**Background**

A rental firm hires out driverless trucks to warehouses for months at a time. Every site is different, local staff are barely trained, and the units are knocked, towed and reloaded often. The firm needs a driverless counterbalanced pallet forklift that takes pallets from the floor to racking.

**Goals**

- Carry 2,500 kg at a 600 mm load centre, on block pallets 1,000 deep, 1,200 wide and 144 mm high.
- Set that load on a rack beam 5,300 mm high.
- Raise the forks 1,700 mm before the mast grows, for sites with low ceilings.
- Pick up pallets that stand 150 mm off line sideways, and carry loads leaning back by 3° or more.
- Travel at 1.8 m/s and lift the full load at 250 mm/s.
- Let staff tow a dead truck and lower its load without power.
- Let a fitter change a load wheel on site with the mast in place.
- Production cost of €65,000 or less at 100 trucks a year, with little money for tooling.

**Constraints**

- Length to the fork face 2,300 mm, width without load 1,350 mm, height with the mast down 3,000 mm.
- Mass with battery 7,000 kg, for upper floors.
- Batteries come from the firm's pool: 48 V lead, 1,165 kg, tray 1,090 x 430 x 760 mm high. They roll in from the side at a height of 220 mm.
- The truck recharges itself at the firm's docks, at 150 A. The contact field is centred 280 mm above the floor. Two power contacts lie 101 mm above and below its centre, and four pilots at ±78 mm across and ±31 mm in height.
- Forks from the pool hook on to ISO 2328 class 2B.
- Dry indoor use on level concrete; ISO 3691-4 applies.
- The maker is a truck builder with cutting, welding, machining, painting and assembly. It buys castings, forgings, gears, plastics, hydraulics and electronics from the usual trade suppliers.

The designer's answer:

**What 2,500 kg does to the truck**

The fork face lies 299 mm ahead of the load axle, so the load's centre is 899 mm ahead. The load tips the truck with 2,500 x 9.81 x 0.899 = 22 kN·m. At 6,124 kg and a margin of 1.5, the empty truck's centre of mass must lie 22 x 1.5 / 60 = 0.55 m behind that axle.

With the centre there, the wheel under the nose, 1,320 mm behind the load axle, carries 25 kN empty and only about 8 kN laden. The two load wheels then share 76 kN. That light nose wheel governs traction and braking.

**Fitting the battery and the counterweight into 2.3 m**

The battery lies across the truck. Lengthwise it would add 660 mm, and 2,071 mm at full tilt would become about 2,730. Drive, battery and hydraulic unit follow each other from the nose.

The counterweight is three slabs of 80 mm plate round the drive unit and six blocks beside its motor. A cast counterweight would follow the nose more closely, but it needs a pattern that 100 trucks a year pay for slowly. The cost aim decides for flame-cut S235. The frame is laser- and flame-cut S355, 20 to 80 mm thick and MAG welded, and its own mass helps to balance the load.

**One wheel that drives, steers and brakes**

Driving both load wheels would give far more grip. They stand in a gap of 141 mm between tower and cheek. Even at the full permitted width, side scanners included, that gap grows to about 204 mm, which leaves 74 mm beside a 130 mm tyre for gearbox and brake, and it takes two drives. One drive unit under the nose wins.

- Speed: 2,550 rpm / 23.4 x 0.35 m x π = 2.0 m/s.
- Force: the rated 580 N·m gives 3.3 kN at the tyre. Rolling at 2% of the laden weight takes 1.7 kN.
- Steering: turning the tyre at a standstill takes about 25 kN x 0.8 x 30 mm = 600 N·m. The gearmotor gives 760, through 60 x 92/18 = 307 to 1.
- Braking: 100 N·m x 23.4 / 0.175 m = 13.4 kN, more than the tyre can hold when laden.

The slewing ring's seat and both pinion pilots are milled in one set-up in a 45 mm plate. Ten M12 screws hold it under the welded frame, so no weld shifts the gear centres.

**A mast that is short when down**

A mast with one moving section, 2.9 m long with 450 mm of overlap, lifts the forks about 4.9 m. The beam needs 5.34 m. So there are two moving sections, and the forks rise 1,940 mm on the free lift and 4,000 mm on the main lift.

One free-lift cylinder stands in the middle. Two at the sides would clear a driver's view, but there is no driver. Two main cylinders stand behind the outer rails.

- Free lift: the ram carries twice load and carriage, 56.2 kN on 5,027 mm², or 112 bar.
- Main lift: 64.5 kN on 4,752 mm², or 136 bar.

The free lift needs less pressure, so it moves first without a sequence valve. At full extension a 40 mm main rod stands 2,185 mm out of its gland. It buckles at 55 kN even if both ends are taken as hinges, and carries 32.

The moving rails are bought hot-rolled section in S450J2, cut and coped by the supplier, which costs less than machining a rail from plate. At full lift the rollers stand 430 and 450 mm apart and bear up to an estimated 30 kN. Acetal pads in their bores take the side force. Thick flame-cut ties make each section a stiff frame. The inner section's ties and sole end at y = 264, because the main glands' heads, which they pass, begin at 307 - 37 = 270.

**Reaching a pallet that stands off line**

The tilt frame hangs on a 35 mm shaft. Two 63 mm cylinders push it 305 mm lower down, which gives 28.5 kN·m at 150 bar. The load asks for 24.5 kN x 0.741 m = 18 kN·m, plus the forks' own weight.

The fork bars hook over this frame and slide ±170 mm. With ±203 the truck would be 1,377 mm wide at full shift, 27 too many. The hooks pull with 59 kN, the lower pads push with 59, and 24.5 kN hangs on the top: 142 kN on the slides. PTFE-lined strips at a friction of 0.1 need 14 kN, and the 50/20 cylinder gives 24.7 at 150 bar. The bars and their hook bars are 42CrMo4, screwed together and never welded. Their sliding faces are ground and left bare.

**Oil, power and everything that has to bend**

A 16 cm³ pump at 3,000 rpm delivers about 45 L/min. Free lift at 300 mm/s uses 5,027 mm² x 150 mm/s = 45 L/min, or 12 kW at the relief pressure of 160 bar, from a 15 kW motor. Each lift cylinder has a hose-burst valve. A spring-closed hand valve lowers the load without power.

Hoses and the carriage cable run over sheaves on the middle section and on the crosshead. The main hose sheaves have a root radius of 90 mm, the least bend of their hose. The traction leads hang in a loop and come down beside the steering axis, so steering mostly twists them. Cables for the post run up inside it.

Gearboxes, motors, bearings, valves, scanners, chains and forks are bought. Safety scanners look forward, sideways, between the forks and under the carried load.

**Covers for a hundred trucks**

The two hoods are thermoformed ABS. Injection moulds of this size would swallow the tooling money. The low nose, where knocks land, is 6 mm steel behind a 30 mm steel bumper. It carries the copper contacts for the dock on a milled acetal plate, and the ballast slabs are cut back behind them. The screen pod and the post collar are printed in PA12, with no tool.

**Building and mending it**

1. Weld and paint the chassis; fit the drive plate and ballast.
2. Lift in the drive unit from below, fit the power panel, then add steering motor, traction motor and brake from above.
3. Fit load wheels, hydraulic unit and logic panel.
4. Build the mast aside, and bolt it between the towers with six M20 bolts.
5. Fit forks, battery, post and covers.

One M12 screw clamps each load axle from outside. With the truck jacked up by 300 - 55 = 245 mm, the axle slides out past the cheek and the wheel drops, with the mast untouched.

**Check against the brief**

- 2,500 kg at 600 mm: lifting force met, 136 bar against the relief valve's 160. The strength of mast, carriage and their welds isn't shown; it has to be worked out, fatigue included. Pallet: met, the lowered forks' tops stand at 60 mm in its 100 mm openings. Stability is to be tested by weighing and on a tilting platform.
- 5,300 mm beam: met. The forks' top reaches 6,000 mm and the pallet's underside 5,900.
- Free lift 1,700 mm: met, 1,940. The backrest's top stands at 2,780 mm after 1,700 and at 3,020 at the end.
- 150 mm off line: met, 170. Lean back 3°: met, 4°.
- 1.8 m/s: met nose first, 2.0. Missed laden and forks first, where the light braked wheel limits the truck to 1 m/s. The controller therefore carries loads nose first, where braking presses on that wheel, and turns forks first only to approach a pallet's place.
- 250 mm/s laden: to be tested. The flow is enough, but main lift at 300 mm/s is estimated at 157 bar, just under the relief.
- Length: met, 2,034 mm of 2,300, and 2,071 at full tilt. Width: met, 1,224 over the side scanners with the forks centred, and 612 + 562 + 170 = 1,344 of 1,350 at full side shift. Height: met with the forks down, 2,705 of 3,000.
- Mass: met, 6,124 kg of 7,000.
- Battery and dock interfaces: met as drawn. The tray has 5 mm of play in front and behind, on rollers at 220 mm. The contact field is centred at 280 mm, and 35 mm² leads with a 160 A fuse take the 150 A. Pool forks: the hooks fit, but the upper bar has M8 threads and no notches for a fork's own latch. The firm must say how its forks lock, and the bar be notched to suit. To change a fork, the backrest must come off first, with six screws and eight dowels.
- Lowering without power: met, by the hand valve. It sits under the lid, which four screws hold. Towing: to be tested. The brake has a latching release and the frame two shackle eyes, but without power nothing would turn the wheel. So the steering motor has a hexagon on top for a hand crank, which must come with each truck but isn't in the parts list yet. The key must come out first, which opens the contactor: under power the motor could spin the crank at 3,000 rpm. It takes 600 / 307 = 2 N·m plus gear friction, or 40 N at a throw of 50 mm, and 307 / 4 = 77 turns for 90°. The truck has to stand at each bend while the wheel is cranked round. To reach brake and crank, the screen pod and the nose hood come off, with four screws and two latches. Wheel change: met.
- ISO 3691-4: to be tested.
- Cost: not costed; quotes and shop hours have to be added up against the €65,000. Plate ballast, rolled mast section, thermoformed hoods and bought gearbox and motors serve it.

A weak spot stays open: there is no brake on the load wheels. Either they get brakes, with room made between tower and cheek, or the firm agrees to 1 m/s laden and forks first; it has yet to answer. The forks sway sideways by an estimated 60 mm at full lift and full shift, which could knock a pallet off the rack. The controller centres a load from the floor before the main lift raises it; the shift allowed at a beam has to be set by a loaded trial.

The first hire waits for every test, trial, sum and answer named above.

design.py (build123d, millimetres) builds the pieces and their assembly, and ends with product, the parts list, where each made piece names the folder of its shop programs. Its other words: bodies: what moves as one, the first standing still; joins: how the copies of a body hold; joints: a tree, each at 0 in the pose drawn; stops: copies that meet at the end of a range; loops: pins that close a linkage; couples: gears, screws, belts and cables; rolls: how it runs on the floor; cables: drawn only; order: each copy with the way it comes from, and how far; show: about six seconds of the product at work; along: threaded on before the wire is fixed; carries: the load of its use; yearly: how many are made in a year; spec: the ratings, loads, sizes and flows of such a product; drives: what moves each axis; tools: tool points with their payload. Part 1 of 6:

FILE: design.py
"""Driverless counterbalanced pallet forklift, 2,500 kg. x runs from the nose to the forks, zero at the load axle."""

import math
from functools import cache

from build123d import *


# Chassis
HALF, SIDE_T = 562, 20
INSIDE = HALF - SIDE_T
FLOOR_LOW, FLOOR_Z, FLOOR_FRONT = 55, 135, -1150
BAY_FRONT, BAY_REAR, REAR_X = -1085, -495, -200
WALL_T, REAR_T = 20, 25
FIRE_X, PUMP_X = BAY_FRONT - WALL_T, REAR_X - REAR_T
SILL_LOW, SILL_Z, BELT_Z, BAY_WALL_Z, ROOF_LOW, SEAM = 110, 218, 455, 760, 1135, 2
ROOF_Z, ROOF_END = ROOF_LOW + WALL_T, -480
NOTCH_X, NOTCH_Z, PANEL_NOTCH_X = -605, 1233, -340
TOWER_Y, TOWER_T, TOWER_Z, CHEEK_X = 371, 30, 1380, 180
GUARD_Z, TUBE_WALL, GUIDE_WALL = (170, 325), 4, 5
FOOT_AT = (-1415, 460)  # inside the line from a corner scanner to the floor's corner, so that it hides nothing of the flank
WELL_R = 215  # room for the steered gearbox
SLAB_T, SLABS, BLOCKS = 80, 3, 3  # the counterweight's layers
SLAB_TOP = FLOOR_Z + SLABS * SLAB_T
SLAB_BOLTS = [(x, s * 330) for x in (-1470, -1230) for s in (-1, 1)]
BLOCK_AT, BLOCK_SIZE, BLOCK_BOLTS = (-1285, 414), (340, 240), [(-115, 0), (25, 0)]
BUMPER_Z, BUMPER_T, BUMPER_X, BUMPER_END = 32, 30, -1735, -1445
BUMPER_POSTS = [(-1585, -330), (-1640, 0), (-1585, 330)]

# Covers
NOSE_X, NOSE_R, CORNER_R, NOSE_FLAT, NOSE_LOW, EDGE_X = -1700, 1400, 120, 6, 118, -1495
SWEEP_X, BROW_Z, WALL, DRAFT = -50, 1180, 6, 1.5  # the nose hood sweeps up about an axis at SWEEP_X
NOSE_WALL, HOOD_WALL = 5.5, 5.2  # as the sheets draw
PANEL_Z, PANEL_LEAN = 620, 0.7  # the raised middle of the nose fades out at this height
BROW_X, BROW_LEAN, HOOD_SLOPE, HOOD_EDGE_R = -1538, 26, 7.5, 26
LID_X, LID_Z, LID_SLOPE, LID_T = -660, 1442, 5.5, 3
SHOULDER, SKIRT, SKIRT_R = 36, 106, 130  # below the hood's top face
TOP = Location((LID_X, 0, LID_Z), (0, -HOOD_SLOPE, 0))
PAD_U, PAD_Y, PAD_T, BRACKET_T, STOP_DISC = -540, 465, 6, 5, (60, 2)
PAD_SCREWS, PAD_BUTTONS = [(-35, 0), (92, 0)], [(-70, 0), (0, 0), (55, 0)]
LID_SCREWS = [(y, 1402) for y in (-450, 450)]
TAB_ANGLE, TAB_R, HOOD_TAB_Y, LID_TAB_X, COVER_TAB = 13, 1345, 150, -610, (44, 14)  # a cover tab's hole: above its foot, and above the seam
LATCH_Y, PAD_PILOTS = 205, (-20, 20)
CHARGE_X, CHARGE_Z, CHARGE_SIZE = -1712, 280, (330, 290)
CHARGE_SCREWS = [(y, z) for y in (-145, 145) for z in (-122, 122)]
WIDE_PAD, SMALL_PAD, PAD_STUD, PAD_R, PAD_SUNK, CONTACT_T = (230, 62), (140, 52), 70, 6, 2, 3
STUD_D, STUD_SEAT, STUD_END, STUD_HOLE, LUG_Z, LUG_T, LUG_REACH = 14, 28, 56, 14.5, 38.4, 3, 36  # a terminal, from the charge plate's front
CHARGE_T, CHARGE_STOCK, SPOT_FACE = NOSE_X - CHARGE_X, 25, 20
WIDE_PADS, SMALL_PADS = [(0, -101), (0, 101)], [(y, z) for y in (-78, 78) for z in (-31, 31)]
CHARGE_STUDS = [(s * PAD_STUD, z) for _, z in WIDE_PADS for s in (-1, 1)] + SMALL_PADS

# Post and pod
POST_X, POST, POST_WALL, POST_TOP, FOOT_T = -1300, 150, 6, 2480, 20
POST_FRONT, POST_BACK, POST_LOW = POST_X - POST / 2, POST_X + POST / 2, ROOF_Z + FOOT_T
POST_SCREWS = [(x, y) for x in (-1060, -1010) for y in (-70, 70)]
POST_SLOT, SLOT_R, SLOT_END, CAP_T, GUARD_D, NAV_PCD = 200, 20, -515, 10, 190, 150  # the hood's slot ends beyond the pendant
SPOT_Z, LOOK_Z, PENDANT_Z, LAMP_Z, PLUG_Z, POD_SCREW_Z = 2415, 2220, 1640, 2343, 2185, 1411
POST_EARS, POD_EARS, POD_TAB = 58, 40, (5, 110, 22)
POST_COVER, POST_COVER_Z, POST_HAND_HOLES, SPOT_LEAD_Z, SPARE_HOLES = (120, 330, 2), 1935, (-80, 80), 2335, (1575, 1600)
POST_COVER_SCREWS, POST_VENTS = [(y, z) for y in (-50, 50) for z in (-155, 0, 155)], (-32, 32)
POD_LOW, POD_TOP, POD_HALF, POD_END, POD_WALL, POD_R = (-1590, 1122), 1400, 150, -1160, 3, 14
POD_FACE = Plane((POD_LOW[0], 0, POD_LOW[1]), x_dir=(0, -1, 0), z_dir=(-math.cos(math.radians(BROW_LEAN)), 0, math.sin(math.radians(BROW_LEAN))))
SCREEN_AT, SCREEN_SIZE, SCREEN_WINDOW = 190, (230, 210), (190, 182)
SCREEN_SCREWS = [(x, y) for x in (-106, 106) for y in (-96, 96)]
KEYS, BOW_AT, BOW = [(x, 55) for x in (-90, -30, 30, 90)], 28, (250, 36, 10)  # the far key is the key switch
COLLAR_PADS, ANTENNA_AT = [TOP * Pos(-605, y) for y in (-140, 140)], (-1210, -112)

# Battery
BATTERY_X, BATTERY_Z, BATTERY = -765, 220, (430, 1090, 760)
TRACK_X, TRACK_SCREW = (BATTERY_X - 140, BATTERY_X + 140), 490
POCKET_Y, POCKET_T, PLUG_AT = 490, 6, (-1010, 1194)
GUIDE_Z, GUIDE_HALF, BAY_PLAY, FLARE, FLARE_ANGLE = 250, 540, 5, 15, 20  # the guides' ends lead the battery in
SPACER, SPACER_Y, SPACER_Z, PLATE_SENSOR = (75, 50), 510, (GUIDE_Z + WALL_T, 1100), (5, 40)

# Drive and steering
STEER_X, DRIVE_D, DRIVE_W, DRIVE_RIM = -1320, 350, 100, 270
DRIVE_Z = DRIVE_D / 2
LAY_Y, SPUR_RATIO, BEVEL_RATIO = 105, 4.25, 5.5
GEAR_Z, GEAR_T, MODULE, RING_TEETH, PINION_TEETH, BACKLASH = 400, 25, 4, 92, 18, 0.3
CENTRES = MODULE * (RING_TEETH + PINION_TEETH) / 2
NECK_D, NECK_Z, RING_PCD, SLEW_PCD, MOTOR_PCD, HUB_PCD, SERVO_PCD, ENCODER_PCD = 220, 520, 254, 322, 198, 100, 140, 108
PLATE_LOW, PLATE_T, SERVO_PILOT, SLEW_D, SLEW_SEAT = 470, 45, 84, 350, 5
PLATE_Z, TOOLING_HOLES = PLATE_LOW + PLATE_T, [(STEER_X + s * 170, t * 270) for s in (-1, 1) for t in (-1, 1)]
FRAME_Z, FRAME_X, FRAME_Y, PLATE_HALF, TOW_HOLE = PLATE_Z + PLATE_T, (-1555, -1140), 290, 350, (-1510, 395)
PLATE_SCREWS = [(90 * k - 1510, s * (FRAME_Y + PLATE_HALF) / 2) for k in range(5) for s in (-1, 1)]
MOTOR_H, BRAKE_H, BRAKE_PCD = 270, 60, 156
STEER_RANGE, STEER_STOP, LUG_ANGLE, STOP_R, STOP_D, STOP_LUG = 90, 95, -45, 211, 40, (30, 15)  # the lug points away from both pinions
STOP_ANGLE = STEER_STOP + math.degrees(math.asin((STOP_LUG[0] + STOP_D) / 2 / STOP_R))
STEER_STOPS = [tuple(Vector(STEER_X, 0) + Vector(STOP_R, 0).rotate(Axis.Z, LUG_ANGLE + s * STOP_ANGLE))[:2] for s in (-1, 1)]
LUG_SCREWS = [tuple(Vector(161, y).rotate(Axis.Z, LUG_ANGLE))[:2] for y in (-28, 28)]
DOWEL_D, HUB_DOWELS = 12, [tuple(Vector(HUB_PCD / 2, 0).rotate(Axis.Z, turn))[:2] for turn in (60, 180, 300)]
HUB_WEB, HUB_DOWEL_L = (25, 45), 35  # the web from its outer face to its seat on the axle's flange
DOWEL_SEAT, DOWEL_SOCKET = 11.98, 12.2  # an ISO 2338 m6 dowel is tight in the hub and slides into the flange, so any wheel fits any gearbox
MOTOR_SHAFT, SHAFT_PLAY = 30, 0.03  # a sliding fit in gearbox and brake disc, with DIN 6885 keys
KEYWAY = (8, 15.8)  # DIN 6885 on 25: width, and its floor from the axis
PINION_AT, ENCODER_AT = (STEER_X - CENTRES, 0), (STEER_X, CENTRES)

# Load wheels
LOAD_D, LOAD_W, LOAD_RIM, AXLE_D = 300, 130, 200, 50
AXLE_HOLE = 50.5  # drilled in line after welding; the axle stands still, between its cap and a welded nut
AXLE_CAP_T, AXLE_NUT_T = 9, 15
BAND_T, RIM_TIGHT, TIGHT = 7, 0.3, 0.04  # a press-on tyre's steel band and its interference; the interference of a bearing
LOAD_Z, LOAD_Y = LOAD_D / 2, (TOWER_Y + TOWER_T + INSIDE) / 2
WHEEL_BEARING = (50, 110, 27)  # 6310
WHEEL_GAP = (INSIDE - TOWER_Y - TOWER_T - LOAD_W) / 2

# Mast: the outer and inner rails stand on RAIL_X, the middle ones are staggered forward
RAIL_X, STAGGER, TRACK, FLANGE_T, FLANGE_W, WEB_T, ROOT_R, COPE = 100, 18, 108, 15, 78, 14, 4, 112
RAIL_D = TRACK + 2 * FLANGE_T
RAIL_BACK, MID_X = RAIL_X - RAIL_D / 2, RAIL_X + STAGGER
MAST_Y, CHANNEL_W, WEB_GAP = 349, 47, 35
MID_Y = MAST_Y - FLANGE_T - WEB_GAP - WEB_T / 2
INNER_Y = MID_Y - WEB_GAP - WEB_T
MAST_LOW, FOOT_Z, OUTER_TOP, MAST_TOP, RAIL_L = 45, 70, 2440, 2600, 2530
RAIL_LOW, SOLE_Z, ROLLER_END, TOP_ROLLER_Z = 90, 105, 40, 2560
RAIL_TOP = RAIL_LOW + RAIL_L
ROLLER, STUB_SPIGOT, STUB_SHOULDER, STUB_TOP, PAD_SHIM, SIDE_PLAY = (60, 107.7, 31), 40, 2, 27, 1, 0.2
STRAP_W, STRAP_T, LOBE = 130, 20, 40  # a doubler on each outer rail; its lobes take the mast bolts
STRAP_Y, STRAP_BACK = MAST_Y + STRAP_T, RAIL_X - STRAP_W / 2
HOOP_BACK, HOOP_END, HOOP_Y, HOOP_H, HOOP_T, HOOP_R, HOOP_Z = -230, 145, 385, 90, 65, 90, (1672, 2510)
UPPER_BOLTS, LOWER_BOLTS, SHIM_T = [(-15, 1340)], [(0, 480), (0, 540)], 2
SHELF_Z, SHELF_T, GUSSET_T, GUSSET_X, HEAD_Z, HEAD_T = 2170, 40, 35, -90, 2510, 100
HEAD_GUSSET = (35, 45, 60)
FOOT_TIE = (20, 80, 90)  # the middle section's: how far it stands ahead of the rails, its underside, its height
TIE_BACK, TIE_STEP, TIE_END, TIE_RECESS, TIE_T, TIE_Z = -36, (5, 228), 264, (0, 134), 80, (540, 2320)  # the inner section's ties
SOLE_T, SHOE_H, BRACE_Z, BRACE_T = 60, 40, 1130, 40
SENSOR_Z, SENSOR_X, CLAMP_SCREWS, CLAMP_EYE, SHELF_EDGE, SHELF_SCREWS = (1925, 1975), (-40, 60), (15, 45), (185, 210), 228, (14, 245)
CARRIAGE_STOP, CARRIAGE_STOP_SCREWS, CARRIAGE_STOP_Z = (135, 200, 30, 40), (152, 183), 2575  # from y, to y, thickness, height
FLOOR_SCANNER, FLOOR_SCANNER_EARS = (125, 122), [(-48, -25), (-48, 25)]
CLIP_X, CLIP_EAR = (-45, 45), 13  # two clips hold its lead on the mast foot, 27 under the inner section's sole

# Lift: cylinders as (bore, barrel, rod, thread, piston length, stroke)
MAIN, FREE = (55, 65, 40, 60, 100, 2000), (80, 95, 50, 88, 60, 970)
MAIN_AT, FREE_X, FREE_Z = (-12, 307), 70, SOLE_Z + SOLE_T
BASE_H, SPIGOT, COLLAR_H, GLAND_HEAD, PORT, PORT_Z = 60, 10, 50, 25, 18, 40
BORE_PLAY, PORT_DEPTH, GLAND_PITCH, GLAND_THREAD, PISTON_THREAD = 0.3, 14, 2, (17, COLLAR_H - 6), (6, 30)
LEAD_IN, COLLAR_THREAD, COLLAR_SKIRT, VENT_Z, GUIDE_RING, ROD_BUSH = 20, 15, 15, 12, (30, 45), 30
OIL_WAY, ANCHOR_STUD, ANCHOR_NUT, ANCHOR_TAIL = 10, 160, 14.8, 32
SHEAVE_R, SHEAVE_W, PIN_D, SHEAVE_BEARING = 57, 30, 25, (25, 47, 30)
SHEAVE_TOP, CHAIN_AT, CHEEK_GAP, CHEEK_T = SHEAVE_R + 12, (-65, 250), 32, 12  # 3 over a chain or a rim lies the plate that keeps it on
HOSE_AT, HOSE_R, HOSE_RIM, HOSE_GAP, HOSE_LANES = (-86, 112), 90, 107, 40, ((-7, 17), (10.5, 13))  # a main hose sheave's grooves as (middle, width)
SHEAVE_Z, HOSE_SHEAVE_Z, KEEPER_T = HEAD_Z - SHEAVE_TOP, HEAD_Z - HOSE_RIM - 3, 6
CROSS_Z, CROSS_HALF, CROSS_DROP, FREE_CHAIN_Y, FREE_HOSE_Y = 1500, 65, 55, 80, 111
RAM_UP = 65
FORKS_UP = 2 * RAM_UP

# Carriage, with the forks down
CARRIAGE_T = 25
CARRIAGE_Y = INNER_Y - WEB_T / 2 - WEB_GAP
CARRIAGE_ROLLERS, PIVOT, PIVOT_D, BUSH_D, PIVOT_TOP = (200, 590), (158, 550), 35, 39, 600
CARRIAGE_BACK, CROSS_X, LEDGE_Z, LEDGE_T, ARM_Y, ARM_T = 36, 144, 375, 30, 173, 30
TILT_Y, TILT_Z, TILT_BODY, TILT_HOLES = 122, 245, (102, 95, 125), [(y, z) for y in (-32.5, 32.5) for z in (-47.5, 47.5)]
COUPLING_T, COUPLING_SCREWS, COUPLING_GRIP, ROD_HEAD, DOME_R = 8, (-24, 24), 12, (26, 18, 10), 100  # a tilt rod's head: diameter, neck, height
FORK_FACE, FORK_T, FORK_W, FORK_L, FORK_Y, FORK_LOW = 299, 45, 100, 1070, 267.5, 15
BAR_FACE, BAR_T, BAR_H, BAR_HALF = FORK_FACE - FORK_T, 30, 134, 530
CLASS_H, LIP_W, LIP_H, LIP_ANGLE = 407, 16, 13, 20  # ISO 2328 class 2B
LIP_SLOPE = math.tan(math.radians(LIP_ANGLE))
FORK_PLACES = [s * (FORK_Y + 22.5 * k) for s in (-1, 1) for k in range(-1, 7)]  # from 490 between centres, for an EN 13698-1 pallet, to 805
BAR_MID = FORK_LOW + 152 + CLASS_H / 2
TILT_X, TILT_BAR, TILT_GAP = 196.8, (25, 110, 580), 49
TILT_FACE, TILT_TOP, TILT_LIP, STRIP_T, HOOK_BAR = TILT_X + TILT_BAR[0], TILT_GAP + TILT_BAR[1], 10, 2, 27
TILT_WEB_T, TILT_WEB_Z, HOSE_NOTCH, LEAD_HOLE = 25, (270, 510), (113, 400), (-100, 329)
HOOK_HALF, HOOK_SCREW_Z, HOOK_SCREWS = 338, 173, [48 * k - 312 for k in range(14)]
HOOK_X, SLIDE_PAD = TILT_FACE - TILT_LIP - STRIP_T - 0.6, (110, 50)
SHIFT, SHIFT_X, SHIFT_EARS, SHIFT_D, SHIFT_BORE = 170, 225, 38, 56, 50
BACKREST_Z, BACKREST_T, BACKREST_X, BAR_SCREW = (655, 1080), 16, 230, 135  # tilted back, its top stays 6 ahead of the rails
BAR_DOWELS, BAR_DOWEL_L = (BAR_SCREW - 40, BAR_SCREW + 40), 40
LOAD_SENSOR_Y, HEEL_SCREW, HEEL_Z = 150, 18, BAR_MID - 150
PALLET, PALLET_X, LOAD_H = (1000, 1200, 144), 840, 1110

# Hydraulic unit and electrics
TANK_AT, TANK, TANK_WALL, TANK_PLATE, TANK_EAR = (-350, 300), (200, 400, 600), 6, 10, 222
SUCTION, SUCTION_Z, BOSS_H = 33, 60, 14
TANK_PORTS, DOWN_PIPE, HAND_HOLE, TANK_COVER, COVER_PCD, GASKET = 130, (30, 2.5, 480), 120, (162, 5), 142, (2, 1.6)  # the gasket free, and squeezed
PUMP_AT, PUMP_FEET, MOUNT_H, PUMP_MOTOR_H = (-350, -170), 95, 30, 395
FILTER_AT, FILTER_Z = (-420, -470), 1040
MANIFOLD, MANIFOLD_Z, VALVES, MANIFOLD_SCREWS = (90, 310, 100), 1160, (-100, -50, 0, 50, 100), [(-128, 20), (128, 48)]
*ATTACHMENT_Y, RELIEF_Y, LIFT_Y, HAND_Y = VALVES
WORK_PORTS, GAUGE_Z = (LIFT_Y, *ATTACHMENT_Y), 20
VALVE_THREAD, GALLERY_D, WORK_WAY, GALLERIES = 22, 15, (10, 36), [(-1, 50), (1, 76)]  # holes as (diameter, depth); galleries as (side, height)
# The ports at the manifold's ends as (side, height, drill, depth): pressure, tank, the tank gallery's plug, transducer
END_PORTS = [(*GALLERIES[0], GALLERY_D, MANIFOLD[1] / 2 + LIFT_Y), *((s, GALLERIES[1][1], GALLERY_D, MANIFOLD[1] / 2 + 2) for s in (1, -1)), (1, GAUGE_Z, OIL_WAY, MANIFOLD[1] / 2 - LIFT_Y)]
CAVITY, CAVITY_MOUTH = [(20.5, 32), (19, 58), (17, 68)], 24  # three-port M22 x 1.5 cavity after ISO 7789, its depths set to suit the galleries
HOSE_Z = 980
HOSE_HOLES = [(y, HOSE_Z) for y in (-140, 0, 140)]
STOP_AT, SIDE_SCANNER, CORNER_SCANNER = (488, 1182), (-280, 340), (-1548, 475)
SPLITTER_AT, WIRE_AT = (0, 250), (-60, 480)
PANEL_T, POWER_Z, LOGIC_X = 10, (840, 1125), (-960, -500)
POWER_SCREWS = [(y, z) for y in (-505, -225, 225, 505) for z in (860, 1105)]
LOGIC_SCREWS = [(x, y) for x in (-940, -520) for y in (-420, 420)]
# Units on the panels: size, then places
POWER_UNITS = {"Motor controller": ((230, 230, 90), [(-365, 960), (365, 960)]), "Steering controller": ((140, 130, 55), [(-130, 1040)]), "Main fuse": ((50, 130, 45), [(0, 1040)]), "Contactor": ((110, 110, 75), [(130, 1040)]), "Horn": ((100, 100, 40), [(130, 895)]),
               "Branch fuses": ((90, 100, 40), [(-130, 895)])}
LOGIC_UNITS = {"Vehicle controller": ((180, 260, 70), [(-850, -250)]), "Safety controller": ((130, 220, 90), [(-850, 50)]), "Ethernet switch": ((120, 140, 50), [(-850, 290)]), "Converter": ((150, 190, 70), [(-620, 290)]), "Radio": ((100, 130, 40), [(-620, 90)])}
BOARD, BOARD_AT, BOARD_T, SPACER_H = (160, 100), (-620, -190), 1.6, 10
BOARD_HOLES = [(x, y) for x in (-75, 0, 75) for y in (-45, 45)]
BOARD_OUTPUTS, BOARD_SUPPLY, BOARD_BUS = [(x, 42) for x in (-62, -46, -30, -14, 14, 30, 46, 62)], (-55, -42), (30, -42)

PITCH = {3: 0.5, 4: 0.7, 5: 0.8, 6: 1, 8: 1.25, 10: 1.5, 12: 1.75, 16: 2, 20: 2.5}
CLEAR = {3: 3.4, 4: 4.5, 5: 5.5, 6: 6.6, 8: 9, 10: 11, 12: 13.5, 16: 17.5, 20: 22}
CUT = Mode.SUBTRACT
UP, DOWN, FORE, AFT, NEAR, FAR = (0, 0, 1), (0, 0, -1), (1, 0, 0), (-1, 0, 0), (0, -1, 0), (0, 1, 0)


# Features, added to the sketch or part that is open


def outline(*corners, mode=Mode.ADD):
    """A closed outline; a corner (x, y, r) is rounded."""
    face = Face(Wire.make_polygon([c[:2] for c in corners]))
    for c in corners:
        if len(c) > 2 and c[2]:
            face = face.fillet_2d(c[2], [face.vertices().sort_by_distance((*c[:2], 0))[0]])
    add(face if face.normal_at().Z > 0 else -face, mode=mode)


def frame(x0, x1, y0, y1, r=0, mode=Mode.ADD):
    outline((x0, y0, r), (x1, y0, r), (x1, y1, r), (x0, y1, r), mode=mode)


def mirrored(*corners):
    """An outline that is symmetric about y = 0, from its half."""
    return [*corners, *((c[0], -c[1], *c[2:]) for c in reversed(corners))]


def holes(points, d):
    with Locations(*points):
        Circle(d / 2, mode=CUT)


def block(x0, x1, y0, y1, z0, z1, r=0, mode=Mode.ADD):
    with BuildSketch(Plane.XY.offset(z0)) as plan:
        frame(x0, x1, y0, y1, r)
    extrude(plan.sketch, z1 - z0, mode=mode)


def peg(d, start, way, length, mode=Mode.ADD):
    add(Solid.make_cylinder(d / 2, length, Plane(start, z_dir=way)), mode=mode)


def turned(*corners, at=Location(), mode=Mode.ADD):
    """Revolves (diameter, z) corners about z; a corner (d, z, c) is chamfered."""
    spots, points = [Vector(c[0] / 2, 0, c[1]) for c in corners], []
    for k, c in enumerate(corners):
        beside = (spots[k - 1], spots[(k + 1) % len(spots)])
        points += [spots[k] + (p - spots[k]).normalized() * c[2] for p in beside] if len(c) > 2 else [spots[k]]
    add(at * Solid.revolve(Face(Wire.make_polygon(points)), 360, Axis.Z), mode=mode)


def sleeve(bore, d, z0, z1, edge=0.5, mode=Mode.ADD):
    turned((bore, z0, edge), (d, z0, edge), (d, z1, edge), (bore, z1, edge), mode=mode)


def drilled(d, depth, mouth, out):
    """A blind hole with the drill's point; out is the way that its mouth faces."""
    turned((0, 0), (d, 0), (d, -depth), (0, -depth - 0.3 * d), at=facing(mouth, out), mode=CUT)


def tapped(d, depth, mouth, out, pitch=None):
    """A blind thread, and its core hole three pitches deeper."""
    pitch = pitch or PITCH[d]
    peg(d, mouth, -Vector(out), depth, CUT)
    drilled(round(d - pitch, 1), depth + 3 * pitch, mouth, out)


def sunk(d, depth, mouth, out):
    """A through hole for an ISO 10642 screw."""
    head = HEADS[d]
    turned((0, 0), (head, 0), (CLEAR[d], (CLEAR[d] - head) / 2), (CLEAR[d], -depth), (0, -depth), at=facing(mouth, out), mode=CUT)


def teeth(count):
    """The outline of a hobbed gear, with a gap on +x: what the hob's flank and tip radius leave."""
    pitch_r, tip, angle = MODULE * count / 2, 0.2 * MODULE, math.radians(20)
    width, low = math.pi * MODULE / 4 + BACKLASH / 2, tip - 1.25 * MODULE

    def cut(x, y, normal):
        roll = x + y / math.tan(normal)
        return Vector(pitch_r + y, x - roll).rotate(Axis.Z, math.degrees(roll / pitch_r))

    heel = width + low * math.tan(angle) - tip / math.cos(angle)
    root = [cut(heel + tip * math.cos(a), low - tip * math.sin(a), a) for a in map(math.radians, (90, 60, 40, 28, 22))]
    top = math.sqrt((pitch_r + MODULE) ** 2 - (pitch_r * math.cos(angle)) ** 2) * math.sin(angle) - pitch_r * math.sin(angle) ** 2
    flank = [cut(width + y * math.tan(angle), y, angle) for y in (-0.8 * MODULE, -0.4 * MODULE, 0, top / 2, top)]
    root = [p for p in root if p.length < flank[0].length - 0.05]
    step, back = 360 / count, lambda p: Vector(p.X, -p.Y)
    gap = [Spline(*map(back, root + flank)), ThreePointArc(back(root[0]), (root[0].length, 0), root[0]), Spline(*root, *flank), Line(flank[-1], back(flank[-1]).rotate(Axis.Z, step))]
    return Face(Wire([e.edge().rotate(Axis.Z, k * step) for k in range(count) for e in gap]))


HEADS = {4: 8.96, 6: 13.44, 8: 17.92, 12: 26.88}  # ISO 10642


# Places


def facing(point, way, x=None):
    """Puts a piece's origin on the point, with its z along the way."""
    return Location(Plane(point, x_dir=x, z_dir=way))


def upright(y):
    """For a plate drawn in side view: it fills from y toward the near side."""
    return Pos(0, y, 0) * Rot(90, 0, 0)


def both(y, thickness):
    """The near and the far copy of a plate drawn in side view, with its outer face at y."""
    return [upright(thickness - y), upright(y)]


def across(x):
    """For a plate drawn in front view: it fills from x toward the forks."""
    return Location(Plane.YZ.offset(x))


def outward(x, y, z):
    """The near and the far copy of a piece whose z points out of the vehicle."""
    return [facing((x, s * y, z), (0, s, 0), (-s, 0, 0)) for s in (-1, 1)]


def inward(x, y, z):
    return [facing((x, s * y, z), (0, -s, 0), (s, 0, 0)) for s in (-1, 1)]


def paired(x, y, z):
    return [Pos(x, -y, z), Pos(x, y, z)]


def circle(pcd, count, at=(0, 0)):
    """Evenly spaced points, half a step off the x axis."""
    return [(at[0] + pcd / 2 * math.cos(a), at[1] + pcd / 2 * math.sin(a)) for a in (math.tau * (k + 0.5) / count for k in range(count))]


def corners(size, at=(0, 0), inset=10):
    return [(at[0] + s * (size[0] / 2 - inset), at[1] + t * (size[1] / 2 - inset)) for s in (-1, 1) for t in (-1, 1)]


def unit_screws(units):
    return [p for size, places in units.values() for at in places for p in corners(size, at)]


def pad_place(side):
    return TOP * Pos(PAD_U, side * PAD_Y, -SHOULDER)


def scanner_place(side):
    return Pos(CORNER_SCANNER[0], side * CORNER_SCANNER[1], FLOOR_Z) * Rot(0, 0, -side * 45)


def tab_place(side):
    return Pos(NOSE_X + NOSE_R, 0, SLAB_TOP) * Rot(0, 0, -side * TAB_ANGLE)


def hood_tab_place(side):
    """On the outside of the nose hood at one of its screws, with z inward."""
    return Pos(NOSE_X + NOSE_R, 0, BELT_Z + COVER_TAB[1]) * Rot(0, 0, -side * math.degrees(HOOD_TAB_Y / NOSE_R)) * across(-NOSE_R)


def pilots(places):
    return [p * Pos(x, 0, 0) for p in places for x in PAD_PILOTS]


def plan_of(place):
    return tuple(place.position)[:2]


SCANNER_EARS = [(48, -40), (48, 40)]
BLOCK_HOLES = [(BLOCK_AT[0] + x, s * BLOCK_AT[1]) for s in (-1, 1) for x, _ in BLOCK_BOLTS]
TRACK_HOLES = [(x, s * TRACK_SCREW) for x in TRACK_X for s in (-1, 1)]
TANK_HOLES = [(x, y) for x in (-70, 70) for y in (-TANK_EAR, TANK_EAR)]
PUMP_HOLES = corners((2 * PUMP_FEET, 2 * PUMP_FEET), PUMP_AT, 0)
SERVO_HOLES = circle(SERVO_PCD, 4, PINION_AT) + circle(ENCODER_PCD, 4, ENCODER_AT)
STOP_SCREWS = [(s * STOP_AT[0], STOP_AT[1] + z) for s in (-1, 1) for z in (-45, 45)]
REAR_UNIT_SCREWS = [(y + s * 50, z) for y, z in (SPLITTER_AT, WIRE_AT) for s in (-1, 1)]
SIDE_SCANNER_SCREWS = corners((104, 104), SIDE_SCANNER)
PLUG_SCREWS = [(PLUG_AT[0] + x, PLUG_AT[1]) for x in (-35, 5)]
BATTERY_SENSOR, SENSOR_GAP = (-515, 675), 22  # with the bay's play 17 to 27, where the sensor is sure of 32
SWITCH_SCREWS = [(BATTERY_SENSOR[0], BATTERY_SENSOR[1] + step) for step in (-35, 35)]
SELECTOR_AT = (135, 413)
SELECTOR_SCREWS = [(s * SELECTOR_AT[0], SELECTOR_AT[1] + z) for s in (-1, 1) for z in (-25, 25)]
SHIFT_SCREWS = [(s * (ARM_Y - ARM_T / 2), BAR_MID + t * SHIFT_EARS) for s in (-1, 1) for t in (-1, 1)]
HEEL_SCREWS = [y + s * HEEL_SCREW for y in (-LOAD_SENSOR_Y, 0, LOAD_SENSOR_Y) for s in (-1, 1)]


# Skin


def nose_corner(nose=NOSE_X, radius=NOSE_R, half=HALF, corner=CORNER_R, flat=0):
    """The centre of the nose's far corner, and the angle at which the corner begins."""
    y = half - corner
    turn = math.asin(y / math.hypot(radius - corner, flat)) - math.atan2(flat, radius - corner)
    return nose + radius - (radius - corner) * math.cos(turn) + flat * math.sin(turn), y, turn


def nose_plan(inset, back, nose=NOSE_X, radius=NOSE_R, half=HALF, corner=CORNER_R, draft=0, flat=0):
    """The nose seen from above: a wide arc, two corners, and sides that run back to x = back."""
    big, (cx, cy, turn) = nose + radius, nose_corner(nose, radius, half, corner, flat)
    on = lambda x, y, r, a: (x - r * math.cos(a), y + r * math.sin(a))
    near, end = lambda p: (p[0], -p[1]), math.radians(90 - draft)
    front = on(big, 0, radius - inset, turn)
    a, b, c = (on(cx, cy, corner - inset, t) for t in (turn, (turn + end) / 2, end))
    tail = (back, c[1] + (back - c[0]) * math.tan(math.radians(draft)))
    with BuildSketch() as plan:
        with BuildLine():
            ThreePointArc(near(front), (nose + inset, 0), front)
            if flat:
                Line(front, a)
                Line(near(front), near(a))
            ThreePointArc(a, b, c)
            ThreePointArc(near(a), near(b), near(c))
            Polyline(c, tail, near(tail), near(c))
        make_face()
    return plan.sketch


@cache
def nose_body(inset):
    """The nose hood's outer body, with its raised middle panel."""
    sweep = Axis((SWEEP_X, 0, BELT_Z), FAR)
    lean = Pos(NOSE_X, 0, PANEL_Z) * Rot(0, -PANEL_LEAN, 0) * Pos(-NOSE_X, 0, -PANEL_Z)
    with BuildPart() as body:
        revolve((Pos(0, 0, BELT_Z) * nose_plan(inset, -1200, draft=15)).rotate(sweep, -8), sweep, 46)
        revolve(lean * (Pos(0, 0, BELT_Z) * nose_plan(inset, -1600, half=310, corner=60, draft=62)).rotate(sweep, -8), sweep.located(lean), 46)
    return body.part


def hood_plan(inset, z):
    lean = math.radians(BROW_LEAN)
    brow = BROW_X + (z - BROW_Z) * math.tan(lean) + inset / math.cos(lean) - inset
    return Pos(0, 0, z) * nose_plan(inset, LID_X + 60, brow, 1330, HALF - (z - 1200) * math.tan(math.radians(DRAFT)), 130)


@cache
def hood_body(inset):
    """The top hood's outer body: a leaning brow, two shoulders and a raised middle."""
    top, ramp = Plane(TOP), inset * math.tan(math.radians(15))
    plans = [hood_plan(inset, z) for z in (1080, 1500)]
    with BuildPart() as body:
        loft(plans, ruled=True)
        with BuildSketch(Plane(top.origin, x_dir=FAR, z_dir=top.x_dir)):
            half = [(330 - ramp, -inset, 60 - inset), (392 - ramp, -SHOULDER - inset, 30 + inset), (700, -SHOULDER - inset), (700, 400)]
            outline(*half, *((-c[0], *c[1:]) for c in reversed(half)))
        extrude(amount=1300, both=True, mode=CUT)
        roof = [f for f in body.faces() if f.normal_at().Z > 0.7]
        walls = [e for f in body.faces() if -0.5 < f.normal_at().Z < 0.7 and f.normal_at().X < 0.9 for e in f.edges()]
        fillet([e for f in roof for e in f.edges() if any(e.is_same(w) for w in walls)], HOOD_EDGE_R - inset)
    return body.part


def edge_x(z, inset=0):
    """Where the nose hood ends on the side."""
    return SWEEP_X - math.sqrt((SWEEP_X - EDGE_X - inset) ** 2 - (z - BELT_Z) ** 2)


def skirt_z(x, inset=0):
    """Where the hood and the lid end on the side."""
    slope = HOOD_SLOPE if x < LID_X else LID_SLOPE
    return LID_Z - SKIRT / math.cos(math.radians(HOOD_SLOPE)) - inset + (x - LID_X) * math.tan(math.radians(slope))


def skirt_corner(inset=0):
    """The corner where the side's leaning front edge meets its top edge."""
    lean = math.tan(math.asin((BROW_Z - BELT_Z) / (SWEEP_X - EDGE_X)))
    x = edge_x(BROW_Z, inset)
    x += (skirt_z(x, inset) - BROW_Z) * lean / (1 - lean * math.tan(math.radians(HOOD_SLOPE)))
    return x, skirt_z(x, inset)


@cache
def skin_at(body, y, z):
    """A place on the front of a cover, with z out of it."""
    point, normal = min(body(0).find_intersection_points(Axis((-2000, y, z), FORE)), key=lambda hit: hit[0].X)
    return facing(point, normal, Vector(UP).cross(normal))


def latch_places():
    return [skin_at(hood_body, s * LATCH_Y, BROW_Z + 24) for s in (-1, 1)]


def keeper_places():
    return [skin_at(nose_body, s * LATCH_Y, BROW_Z - 26) for s in (-1, 1)]


def lid_tab_place(side):
    """On the outside of the lid at one of its side screws, with z inward."""
    return Pos(LID_TAB_X, side * HALF, skirt_z(LID_TAB_X, SEAM)) * Rot(0, -LID_SLOPE, 0) * facing((0, 0, COVER_TAB[0]), (0, -side, 0), (side, 0, 0))


@cache
def make_nose_hood():
    with BuildPart() as part:
        add(nose_body(0))
        add(nose_body(NOSE_WALL), mode=CUT)
        block(-1800, -1000, -HALF, HALF, BELT_Z, BROW_Z - SEAM, mode=Mode.INTERSECT)
        for place in pilots(keeper_places()):
            peg(3.2, (place * Pos(0, 0, 1)).position, -Plane(place).z_dir, 8, CUT)
        for place in map(hood_tab_place, (-1, 1)):
            peg(CLEAR[6], (place * Pos(0, 0, -1)).position, Plane(place).z_dir, 8, CUT)
    return part.part


def hood_shell():
    with BuildPart() as part:
        add(hood_body(0))
        add(hood_body(HOOD_WALL), mode=CUT)
        block(-1800, LID_X + 50, -700, 700, BROW_Z, 1600, mode=Mode.INTERSECT)
        with BuildSketch(Plane.XZ):
            x, z = skirt_corner()
            outline((2 * edge_x(BROW_Z) - x, 2 * BROW_Z - z), (x, z, SKIRT_R), (LID_X + 60, z + (LID_X + 60 - x) * math.tan(math.radians(HOOD_SLOPE))), (LID_X + 60, 2 * BROW_Z - z))
        extrude(amount=700, both=True, mode=CUT)
        with BuildSketch(Plane(TOP)):  # a slot under the pod and the collar, so that the hood slides off the post
            frame(-1100, SLOT_END, -POST_SLOT / 2, POST_SLOT / 2, SLOT_R)
        extrude(amount=400, both=True, mode=CUT)
        for place in map(pad_place, (-1, 1)):
            for points, d in ((PAD_BUTTONS, 26), (PAD_SCREWS, CLEAR[5])):
                for point in points:
                    peg(d, (place * Pos(*point, 1)).position, -Plane(place).z_dir, 8, CUT)
        for place in pilots(latch_places() + COLLAR_PADS):
            peg(3.2, (place * Pos(0, 0, 1)).position, -Plane(place).z_dir, 8, CUT)
    return part.part


@cache
def make_top_hood():
    """Drawn with its top face on z = 0 and its rear edge on x = 0."""
    shell = TOP.inverse() * hood_shell()
    with BuildPart() as part:
        block(-1000, 0, -700, 700, -300, 10)
        add(shell, mode=Mode.INTERSECT)
    return part.part


@cache
def make_cover_tab():
    with BuildPart() as part:
        with BuildSketch():
            outline((-20, -COVER_TAB[0]), (20, -COVER_TAB[0]), (20, 11, 5), (-20, 11, 5))
            holes([(0, 0)], 6)
        extrude(amount=WALL)
    return part.part


@cache
def make_screw_pad():  # glued behind a hood, to give its screws depth
    with BuildPart() as part:
        with BuildSketch():
            RectangleRounded(56, 20, 3)
            holes([(x, 0) for x in PAD_PILOTS], 3.2)
        extrude(amount=-10)
    return part.part


@cache
def make_lid():
    slope, lean, r = math.radians(LID_SLOPE), math.radians(HOOD_SLOPE), LID_T  # its front leans like the hood's rear edge
    top = Plane(Location((LID_X, 0, LID_Z), (0, -LID_SLOPE, 0)))
    height = lambda x, inset=0: LID_Z + (x - LID_X) * math.tan(slope) - inset / math.cos(slope)
    front, rear, flat = LID_X + SEAM, REAR_X + LID_T, HALF - 2 * LID_T
    nose, down, back = Vector(front, height(front)), Vector(math.sin(lean), -math.cos(lean)), Vector(math.cos(lean), math.sin(lean))
    on_front = lambda depth, inset=0: tuple(nose + down * depth + back * inset)[:2]
    with BuildPart() as part:
        with BuildSketch(Plane.XZ):
            outline(on_front(50), (*on_front(0), 2 * r), (rear, height(rear), 2 * r), (rear, TOWER_Z + 5), (REAR_X, TOWER_Z + 5), (REAR_X, height(REAR_X, LID_T), r),
                    (*on_front(LID_T * math.tan(math.pi / 4 + (lean - slope) / 2), LID_T), r), on_front(50, LID_T))
        extrude(amount=flat - 1, both=True)
        with BuildSketch(Plane(top.origin + top.x_dir * 10, x_dir=FAR, z_dir=top.x_dir)):
            outline((-HALF, -12), (-HALF, 0, 2 * r), (HALF, 0, 2 * r), (HALF, -12), (HALF - LID_T, -12), (HALF - LID_T, -LID_T, r), (LID_T - HALF, -LID_T, r), (LID_T - HALF, -12))
        extrude(amount=rear - front - 14)
        for y in (LID_T - HALF, HALF):
            with BuildSketch(Plane.XZ.offset(-y)):
                outline(on_front(SKIRT - 0.5), on_front(9), (rear, height(rear, 9)), (rear, skirt_z(rear)))
            extrude(amount=LID_T, dir=NEAR)
        for y, z in LID_SCREWS:
            peg(CLEAR[6], (REAR_X, y, z), FORE, LID_T, CUT)
        for place in map(lid_tab_place, (-1, 1)):
            peg(CLEAR[6], place.position, Plane(place).z_dir, LID_T, CUT)
    return part.part


@cache
def make_lower_nose():
    with BuildPart() as part:
        with BuildSketch(Plane.XY.offset(NOSE_LOW)):
            add(nose_plan(0, EDGE_X, flat=NOSE_FLAT))
            add(nose_plan(WALL, EDGE_X, flat=NOSE_FLAT), mode=CUT)
        extrude(amount=BELT_Z - SEAM - NOSE_LOW)
        for points, d in ((CHARGE_SCREWS, 6), (CHARGE_STUDS, 24)):
            for y, z in points:
                peg(d, (CHARGE_X, y, CHARGE_Z + z), FORE, 40, CUT)
    return part.part


@cache
def make_nose_tab():
    with BuildPart() as part:
        with BuildSketch():
            frame(-NOSE_R, 20 - TAB_R, -30, 30, 5)
            Circle(NOSE_R - WALL, mode=Mode.INTERSECT)
            holes([(-TAB_R, 0)], CLEAR[10])
        extrude(amount=6)
    return part.part


@cache
def make_bumper():
    with BuildPart() as part:
        with BuildSketch():
            add(nose_plan(0, BUMPER_END, BUMPER_X, corner=140))
            add(nose_plan(130, BUMPER_END, BUMPER_X + 25, corner=160), mode=CUT)
        extrude(amount=BUMPER_T)
        for x, y in BUMPER_POSTS:
            sunk(12, BUMPER_T, (x, y, 0), DOWN)
    return part.part


def charge_blank():
    with BuildPart() as part:
        with BuildSketch():
            RectangleRounded(*CHARGE_SIZE, 6)
        extrude(amount=CHARGE_STOCK)
    return part.part


@cache
def make_charge_plate():
    """Its front is z = 0, and its back follows the nose."""
    with BuildPart() as part:
        add(charge_blank())
        peg(2 * NOSE_R, (0, -200, CHARGE_T + NOSE_R), FAR, 400, CUT)
        for x, y in CHARGE_STUDS:
            peg(SPOT_FACE, (x, y, CHARGE_T), UP, CHARGE_STOCK, CUT)
            peg(STUD_HOLE, (x, y, 0), UP, CHARGE_STOCK, CUT)
        with BuildSketch():
            for (w, h), places in ((WIDE_PAD, WIDE_PADS), (SMALL_PAD, SMALL_PADS)):
                with Locations(*places):
                    RectangleRounded(w + 1, h + 1, PAD_R + 0.5)
        extrude(amount=PAD_SUNK, mode=CUT)
        for x, y in CHARGE_SCREWS:
            sunk(6, CHARGE_STOCK, (x, y, 0), DOWN)
    return part.part


@cache
def make_wide_contact():
    with BuildPart() as part:
        with BuildSketch():
            RectangleRounded(*WIDE_PAD, PAD_R)
            holes([(-PAD_STUD, 0), (PAD_STUD, 0)], 10)
        extrude(amount=CONTACT_T)
    return part.part


@cache
def make_small_contact():
    with BuildPart() as part:
        with BuildSketch():
            RectangleRounded(*SMALL_PAD, PAD_R)
            holes([(0, 0)], 10)
        extrude(amount=CONTACT_T)
    return part.part


@cache
def make_contact_stud():
    """Silver-brazed into its contact. The first nut stops on its shoulder, so no plastic is in the clamp, and the lug lies between two nuts."""
    low, relief = PAD_SUNK - CONTACT_T, STUD_SEAT + 3
    with BuildPart() as part:
        turned((0, low), (9.9, low, 0.3), (9.9, PAD_SUNK), (STUD_D, PAD_SUNK), (STUD_D, STUD_SEAT), (8, STUD_SEAT), (8, relief), (10, relief), (10, STUD_END, 1), (0, STUD_END))
    return part.part


@cache
def make_button_pad():
    with BuildPart() as part:
        with BuildSketch():
            outline(*mirrored((-125, 30, 20), (-80, 52, 30), (100, 52, 20), (125, 25, 15)))
            holes(PAD_BUTTONS, 22)
            holes(PAD_SCREWS, CLEAR[5])
        extrude(amount=PAD_T)
    return part.part


@cache
def make_hood_bracket():
    reach, t = INSIDE - PAD_Y, BRACKET_T
    with BuildPart() as part:
        with BuildSketch(Plane.YZ):
            outline((-15, 0), (reach, 0, 4 * t), (reach, -120), (reach - t, -120), (reach - t, -t, 3 * t), (-15, -t))
        extrude(amount=12, both=True)
        peg(5, (0, 0, 0), DOWN, t, CUT)
    return part.part


def pod_body(inset):
    lean, (x, z) = math.radians(BROW_LEAN), POD_LOW
    face = lambda height: x + (height - z) * math.tan(lean) + inset / math.cos(lean)
    with BuildPart() as body:
        with BuildSketch(Plane.XZ):
            outline((face(z + inset), z + inset), (face(POD_TOP - inset), POD_TOP - inset), (POST_FRONT - inset, POD_TOP - inset), (POST_FRONT - inset, z + inset))
        extrude(amount=POD_HALF - inset, both=True)
        fillet([e for e in body.edges() if e.center().X < POST_FRONT - inset - 1], POD_R - inset)
    return body.part


@cache
def make_screen_pod():
    screws = [(x, SCREEN_AT + y) for x, y in SCREEN_SCREWS]
    with BuildPart() as part:
        add(pod_body(0))
        add(pod_body(POD_WALL), mode=CUT)
        with BuildSketch(Plane(POD_FACE.from_local_coords((0, BOW_AT)), x_dir=POD_FACE.z_dir, z_dir=POD_FACE.y_dir)):  # a bow guards the keys
            outline(*mirrored((-1, BOW[0] / 2), (BOW[1], BOW[0] / 2 - 15, 25)))
            outline(*mirrored((-1, BOW[0] / 2 - BOW[2]), (BOW[1] - BOW[2], BOW[0] / 2 - 21, 18)), mode=CUT)
        extrude(amount=BOW[2] / 2, both=True)
        with BuildSketch(POD_FACE):
            with Locations(*screws):
                Circle(5)
        extrude(amount=-12)
        with BuildSketch(POD_FACE):
            with Locations((0, SCREEN_AT)):
                Rectangle(*SCREEN_WINDOW)
            with Locations(*screws):
                Circle(1.6)
            with Locations(*KEYS):
                Circle(8.2)
        extrude(amount=-12, mode=CUT)
        with BuildSketch(Plane.YZ.offset(POST_FRONT)):  # a tab behind the screen, screwed to the post from outside
            outline((-POD_TAB[1] / 2, POD_TOP - 10), (POD_TAB[1] / 2, POD_TOP - 10), (POD_TAB[1] / 2, POD_TOP + POD_TAB[2], 10), (-POD_TAB[1] / 2, POD_TOP + POD_TAB[2], 10))
            holes([(y, POD_SCREW_Z) for y in (-POD_EARS, POD_EARS)], CLEAR[6])
        extrude(amount=-POD_TAB[0])
        add(hood_body(-1), mode=CUT)
        add(split(nose_body(-1), Plane.XY.offset(BROW_Z), Keep.BOTTOM, mode=Mode.PRIVATE), mode=CUT)
    return part.part


def collar_body(inset):
    front = POST_FRONT + 0.5 + inset
    with BuildPart() as body:
        with BuildSketch(Plane.XY.offset(POD_TOP - inset)):
            outline(*mirrored((front, POD_HALF - inset), (POD_END - inset, 185 - inset, 25 - inset)))
        extrude(amount=-70)
        fillet([e for e in body.faces().sort_by(Axis.Z)[-1].edges() if e.center().X > front + 1], POD_R - inset)
    return body.part


@cache
def make_post_collar():
    side = POST / 2 + 1
    with BuildPart() as part:
        add(collar_body(0))
        add(collar_body(POD_WALL), mode=CUT)
        block(POST_FRONT, POST_BACK + 1, -side, side, 1300, POD_TOP, mode=CUT)
        for place in pilots(COLLAR_PADS):
            foot, out = place.position, Plane(place).z_dir
            peg(16, foot - out, out, (POD_TOP - POD_WALL / 2 - foot.Z) / out.Z + 1)
            peg(CLEAR[4], foot - out, out, 60, CUT)
            peg(10, foot + out * 5, out, 60, CUT)
        peg(10.4, (*ANTENNA_AT, POD_TOP), DOWN, POD_WALL, CUT)
        add(hood_body(0), mode=CUT)
    return part.part


# Chassis


@cache
def make_floor():
    with BuildPart() as part:
        with BuildSketch():
            frame(FLOOR_FRONT, PUMP_X, -INSIDE, INSIDE)
            holes([TANK_AT], 50)  # under the drain plug
            holes([(STEER_X, 0)], 2 * WELL_R)
        extrude(amount=FLOOR_Z - FLOOR_LOW)
        for x, y in TRACK_HOLES + [(TANK_AT[0] + x, TANK_AT[1] + y) for x, y in TANK_HOLES] + PUMP_HOLES:
            tapped(10, 20, (x, y, FLOOR_Z - FLOOR_LOW), UP)
    return part.part

@cache
def make_nose_floor():
    with BuildPart() as part:
        with BuildSketch():
            add(nose_plan(SIDE_T, FLOOR_FRONT))
            holes([(STEER_X, 0)], 2 * WELL_R)
            for side in (-1, 1):
                with Locations(Location(plan_of(scanner_place(side)), -side * 45) * Pos(-50, 0)):
                    SlotCenterToCenter(100, 92, mode=CUT)
                holes([plan_of(scanner_place(side) * Pos(*ear)) for ear in SCANNER_EARS], 6)
            holes(SLAB_BOLTS, CLEAR[20])
        extrude(amount=WALL_T)
    return part.part


@cache
def make_front_bulkhead():
    with BuildPart() as part:
        with BuildSketch():
            frame(-INSIDE, INSIDE, FLOOR_Z, ROOF_LOW)
            holes(POWER_SCREWS, 8)
        extrude(amount=WALL_T)
    return part.part


@cache
def make_bay_wall():
    with BuildPart() as part:
        with BuildSketch():
            frame(-INSIDE, INSIDE, FLOOR_Z, BAY_WALL_Z)
            holes(SWITCH_SCREWS, 6)
        extrude(amount=WALL_T)
    return part.part


@cache
def make_rear_bulkhead():
    with BuildPart() as part:
        with BuildSketch():
            frame(-INSIDE, INSIDE, FLOOR_LOW, 1420)
            holes(HOSE_HOLES, 70)
            holes([(s * STOP_AT[0], STOP_AT[1]) for s in (-1, 1)], 25)
            holes(LID_SCREWS + STOP_SCREWS + REAR_UNIT_SCREWS, 6)
            holes([(y, MANIFOLD_Z + z) for y, z in MANIFOLD_SCREWS], 10)
        extrude(amount=REAR_T)
    return part.part


@cache
def make_roof():
    with BuildPart() as part:
        with BuildSketch():
            frame(FIRE_X, ROOF_END, -INSIDE, INSIDE)
            frame(-800, -640, -INSIDE + 20, -450, 15, CUT)
            holes(POST_SCREWS, 16)
            holes(LOGIC_SCREWS, 8)
        extrude(amount=WALL_T)
    return part.part


@cache
def make_drive_frame():
    """Welded into the nose; the drive plate bears on its underside. Each horn has an eye for a 9.5 t shackle, to tow or lift the truck."""
    front, back = FRAME_X
    with BuildPart() as part:
        with BuildSketch():
            outline(*mirrored((back, FRAME_Y, 30), (front, FRAME_Y, 10), (front, 430, 30), (-1470, INSIDE), (FIRE_X, INSIDE)))
            holes([(TOW_HOLE[0], s * TOW_HOLE[1]) for s in (-1, 1)], 35)
            holes(BLOCK_HOLES, 20)
        extrude(amount=PLATE_T)
        for x, y in PLATE_SCREWS:
            sunk(12, PLATE_T, (x, y, PLATE_T), UP)
    return part.part


def drive_plate_blank(pilot=SERVO_PILOT):
    with BuildPart() as part:
        with BuildSketch():
            outline(*mirrored((-1640, 150, 60), (FRAME_X[0], PLATE_HALF, 15), (FIRE_X - 5, PLATE_HALF, 10)))
            holes([(STEER_X, 0)], NECK_D + 20)
            holes([PINION_AT, ENCODER_AT], pilot)
        extrude(amount=PLATE_T)
    return part.part


@cache
def make_drive_plate():
    """The slewing ring's seat and the two pinions' pilots are milled in one set-up; it is screwed in, so no weld draws them out of place."""
    with BuildPart() as part:
        add(drive_plate_blank())
        with BuildSketch():
            for points, d in ((circle(SLEW_PCD, 8, (STEER_X, 0)), CLEAR[12]), (PLATE_SCREWS, 12), (STEER_STOPS, CLEAR[16]), (TOOLING_HOLES, CLEAR[8])):
                with Locations(*points):
                    Circle(d / 2)
        extrude(amount=PLATE_T, mode=CUT)
        turned((0, 0), (SLEW_D + 2.1, 0), (SLEW_D + 0.1, 1), (SLEW_D + 0.1, SLEW_SEAT), (0, SLEW_SEAT), at=Pos(STEER_X, 0), mode=CUT)
        for x, y in SERVO_HOLES:
            tapped(8, 22, (x, y, PLATE_T), UP)
    return part.part


@cache
def make_steering_stop():
    length = PLATE_LOW - GEAR_Z + STOP_LUG[1]
    with BuildPart() as part:
        peg(STOP_D, (0, 0, 0), UP, length)
        tapped(16, 30, (0, 0, length), UP)
    return part.part


@cache
def make_lower_side():
    with BuildPart() as part:
        with BuildSketch():
            frame(EDGE_X + SEAM, BAY_FRONT, SILL_LOW - 5, BELT_Z - 1)
        extrude(amount=SIDE_T)
    return part.part


@cache
def make_upper_side():
    brow, (x, z) = (edge_x(BROW_Z, SEAM), BROW_Z), skirt_corner(SEAM)
    with BuildPart() as part:
        with BuildSketch():
            with BuildLine():
                RadiusArc((EDGE_X + SEAM, BELT_Z), brow, SWEEP_X - EDGE_X - SEAM)
                FilletPolyline(brow, (x, z), (BAY_FRONT, skirt_z(BAY_FRONT, SEAM)), radius=SKIRT_R)
                Polyline((BAY_FRONT, skirt_z(BAY_FRONT, SEAM)), (BAY_FRONT, BELT_Z), (EDGE_X + SEAM, BELT_Z))
            make_face()
        extrude(amount=SIDE_T, dir=UP)
    return part.part


@cache
def make_sill():
    with BuildPart() as part:
        with BuildSketch():
            outline((BAY_FRONT, SILL_LOW), (REAR_X, SILL_LOW + 20), (REAR_X, SILL_Z), (BAY_FRONT, SILL_Z))
        extrude(amount=SIDE_T)
    return part.part


@cache
def make_rear_side():
    with BuildPart() as part:
        with BuildSketch():
            outline((BAY_REAR, SILL_Z), (REAR_X, SILL_Z), (REAR_X, ROOF_LOW), (PANEL_NOTCH_X, ROOF_LOW), (PANEL_NOTCH_X, BAY_WALL_Z, 15), (BAY_REAR, BAY_WALL_Z))
            holes([SIDE_SCANNER], 25)
            holes(SIDE_SCANNER_SCREWS, 6)
        extrude(amount=SIDE_T)
    return part.part


@cache
def make_header():
    with BuildPart() as part:
        with BuildSketch():
            outline((BAY_FRONT, NOTCH_Z), (NOTCH_X, NOTCH_Z, 10), (NOTCH_X, ROOF_LOW), (REAR_X, ROOF_LOW), *((x, skirt_z(x, SEAM)) for x in (REAR_X, LID_X, BAY_FRONT)))
        extrude(amount=SIDE_T)
    return part.part


@cache
def make_cheek():
    with BuildPart() as part:
        with BuildSketch():
            outline((REAR_X, 140), (-120, 140, 15), (-75, 55, 60), (85, 55, 70), (130, 140, 20), (CHEEK_X, 150, 15), (CHEEK_X, 385, 70), (REAR_X, 478))
            holes([(0, LOAD_Z)], AXLE_HOLE)
        extrude(amount=SIDE_T)
    return part.part


@cache
def make_tower():
    with BuildPart() as part:
        with BuildSketch():
            outline((REAR_X, FLOOR_LOW), (90, FLOOR_LOW, 40), (CHEEK_X, 150, 20), (CHEEK_X, 340, 10), (115, 400, 40), (100, 990, 300), (45, TOWER_Z, 30), (REAR_X, TOWER_Z))
            outline((-165, 590, 25), (-20, 590, 25), (-30, 985, 25), (-165, 985, 25), mode=CUT)
            holes([(0, LOAD_Z)], AXLE_HOLE)
            holes(UPPER_BOLTS + LOWER_BOLTS, CLEAR[20])
        extrude(amount=TOWER_T)
    return part.part


def flat_bar(x, y, z):
    """A plain plate or a length of flat bar, centred on z and standing on z = 0."""
    with BuildPart() as part:
        with BuildSketch():
            Rectangle(x, y)
        extrude(amount=z)
    return part.part


def box_tube(x, y, wall, length):
    with BuildPart() as part:
        with BuildSketch():
            RectangleRounded(x, y, 2 * wall)
            RectangleRounded(x - 2 * wall, y - 2 * wall, wall, mode=CUT)
        extrude(amount=length)
    return part.part


def channel(width, depth, wall, length):
    """Its back lies on y = 0."""
    with BuildPart() as part:
        with BuildSketch():
            frame(-width / 2, width / 2, 0, depth)
            frame(wall - width / 2, width / 2 - wall, wall, depth, mode=CUT)
        extrude(amount=length)
    return part.part


@cache
def make_wheel_guard():
    return flat_bar(GUARD_Z[1] - GUARD_Z[0], INSIDE - TOWER_Y - TOWER_T, WALL_T)


@cache
def make_tip_foot():
    return flat_bar(50, 60, 90)


@cache
def make_bumper_post():
    length = FLOOR_Z - WALL_T - BUMPER_Z - BUMPER_T
    with BuildPart() as part:
        peg(40, (0, 0, 0), UP, length)
        tapped(12, 24, (0, 0, 0), DOWN)
    return part.part


@cache
def make_battery_spacer():
    with BuildPart() as part:
        add(box_tube(*SPACER, TUBE_WALL, SPACER_Z[1] - SPACER_Z[0]))
        peg(18.5, (PLATE_SENSOR[0], -SPACER[1] / 2, PLATE_SENSOR[1]), FAR, SPACER[1], CUT)  # for a restraint sensor
    return part.part


def battery_guide(wall_x):
    """Stands out from a wall of the bay along x, and falls back at both ends."""
    depth = abs(wall_x - BATTERY_X) - BATTERY[0] / 2 - BAY_PLAY
    with BuildPart() as part:
        with BuildSketch():
            outline(*mirrored((0, GUIDE_HALF), (depth - FLARE, GUIDE_HALF, 3), (depth, GUIDE_HALF - FLARE / math.tan(math.radians(FLARE_ANGLE)), 60)))
        extrude(amount=WALL_T)
    return part.part


@cache
def make_battery_guide():
    return battery_guide(BAY_REAR)


@cache
def make_front_guide():
    return battery_guide(BAY_FRONT)


@cache
def make_restraint_guide():
    return channel(SIDE_T, SIDE_T, GUIDE_WALL, 310)


@cache
def make_restraint_plate():
    with BuildPart() as part:
        with BuildSketch():
            frame(BAY_FRONT + GUIDE_WALL + 3, BAY_REAR - GUIDE_WALL - 3, SILL_Z, BELT_Z + 3, 3)
            with Locations((BATTERY_X - 15, 390)):
                Ellipse(80, 25, mode=CUT)
        extrude(amount=8)
    return part.part


@cache
def make_pocket_wall():
    with BuildPart() as part:
        with BuildSketch():
            frame(BAY_FRONT, -810, ROOF_Z, 1260)
            holes(PLUG_SCREWS, 6)
        extrude(amount=POCKET_T)
    return part.part


@cache
def make_ballast_slab():
    rear = FIRE_X - 15
    with BuildPart() as part:
        with BuildSketch():
            outline(*mirrored((-1665, 190, 100), (-1625, 380, 20), (-1455, 380, 30), (-1455, INSIDE - 12, 10), (rear, INSIDE - 12, 10)))
            with Locations((STEER_X + 200, 0)):
                SlotCenterToCenter(400, 2 * WELL_R, mode=CUT)
            frame(-1750, -1625, -145, 145, 20, CUT)  # room for the charging terminals
            holes(SLAB_BOLTS, 24)
        extrude(amount=SLAB_T)
        for side in (-1, 1):
            tapped(10, 20, (*plan_of(tab_place(side) * Pos(-TAB_R, 0)), SLAB_T), UP)
    return part.part


@cache
def make_ballast_block():
    with BuildPart() as part:
        with BuildSketch():
            RectangleRounded(*BLOCK_SIZE, 15)
            holes(BLOCK_BOLTS, 24)
        extrude(amount=SLAB_T)
    return part.part


# Post


@cache
def make_post_foot():
    with BuildPart() as part:
        with BuildSketch():
            frame(POST_FRONT - 20, -985, -100, 100, 15)
            holes([(POST_X, 0)], 100)
            holes(POST_SCREWS, CLEAR[16])
        extrude(amount=FOOT_T)
    return part.part
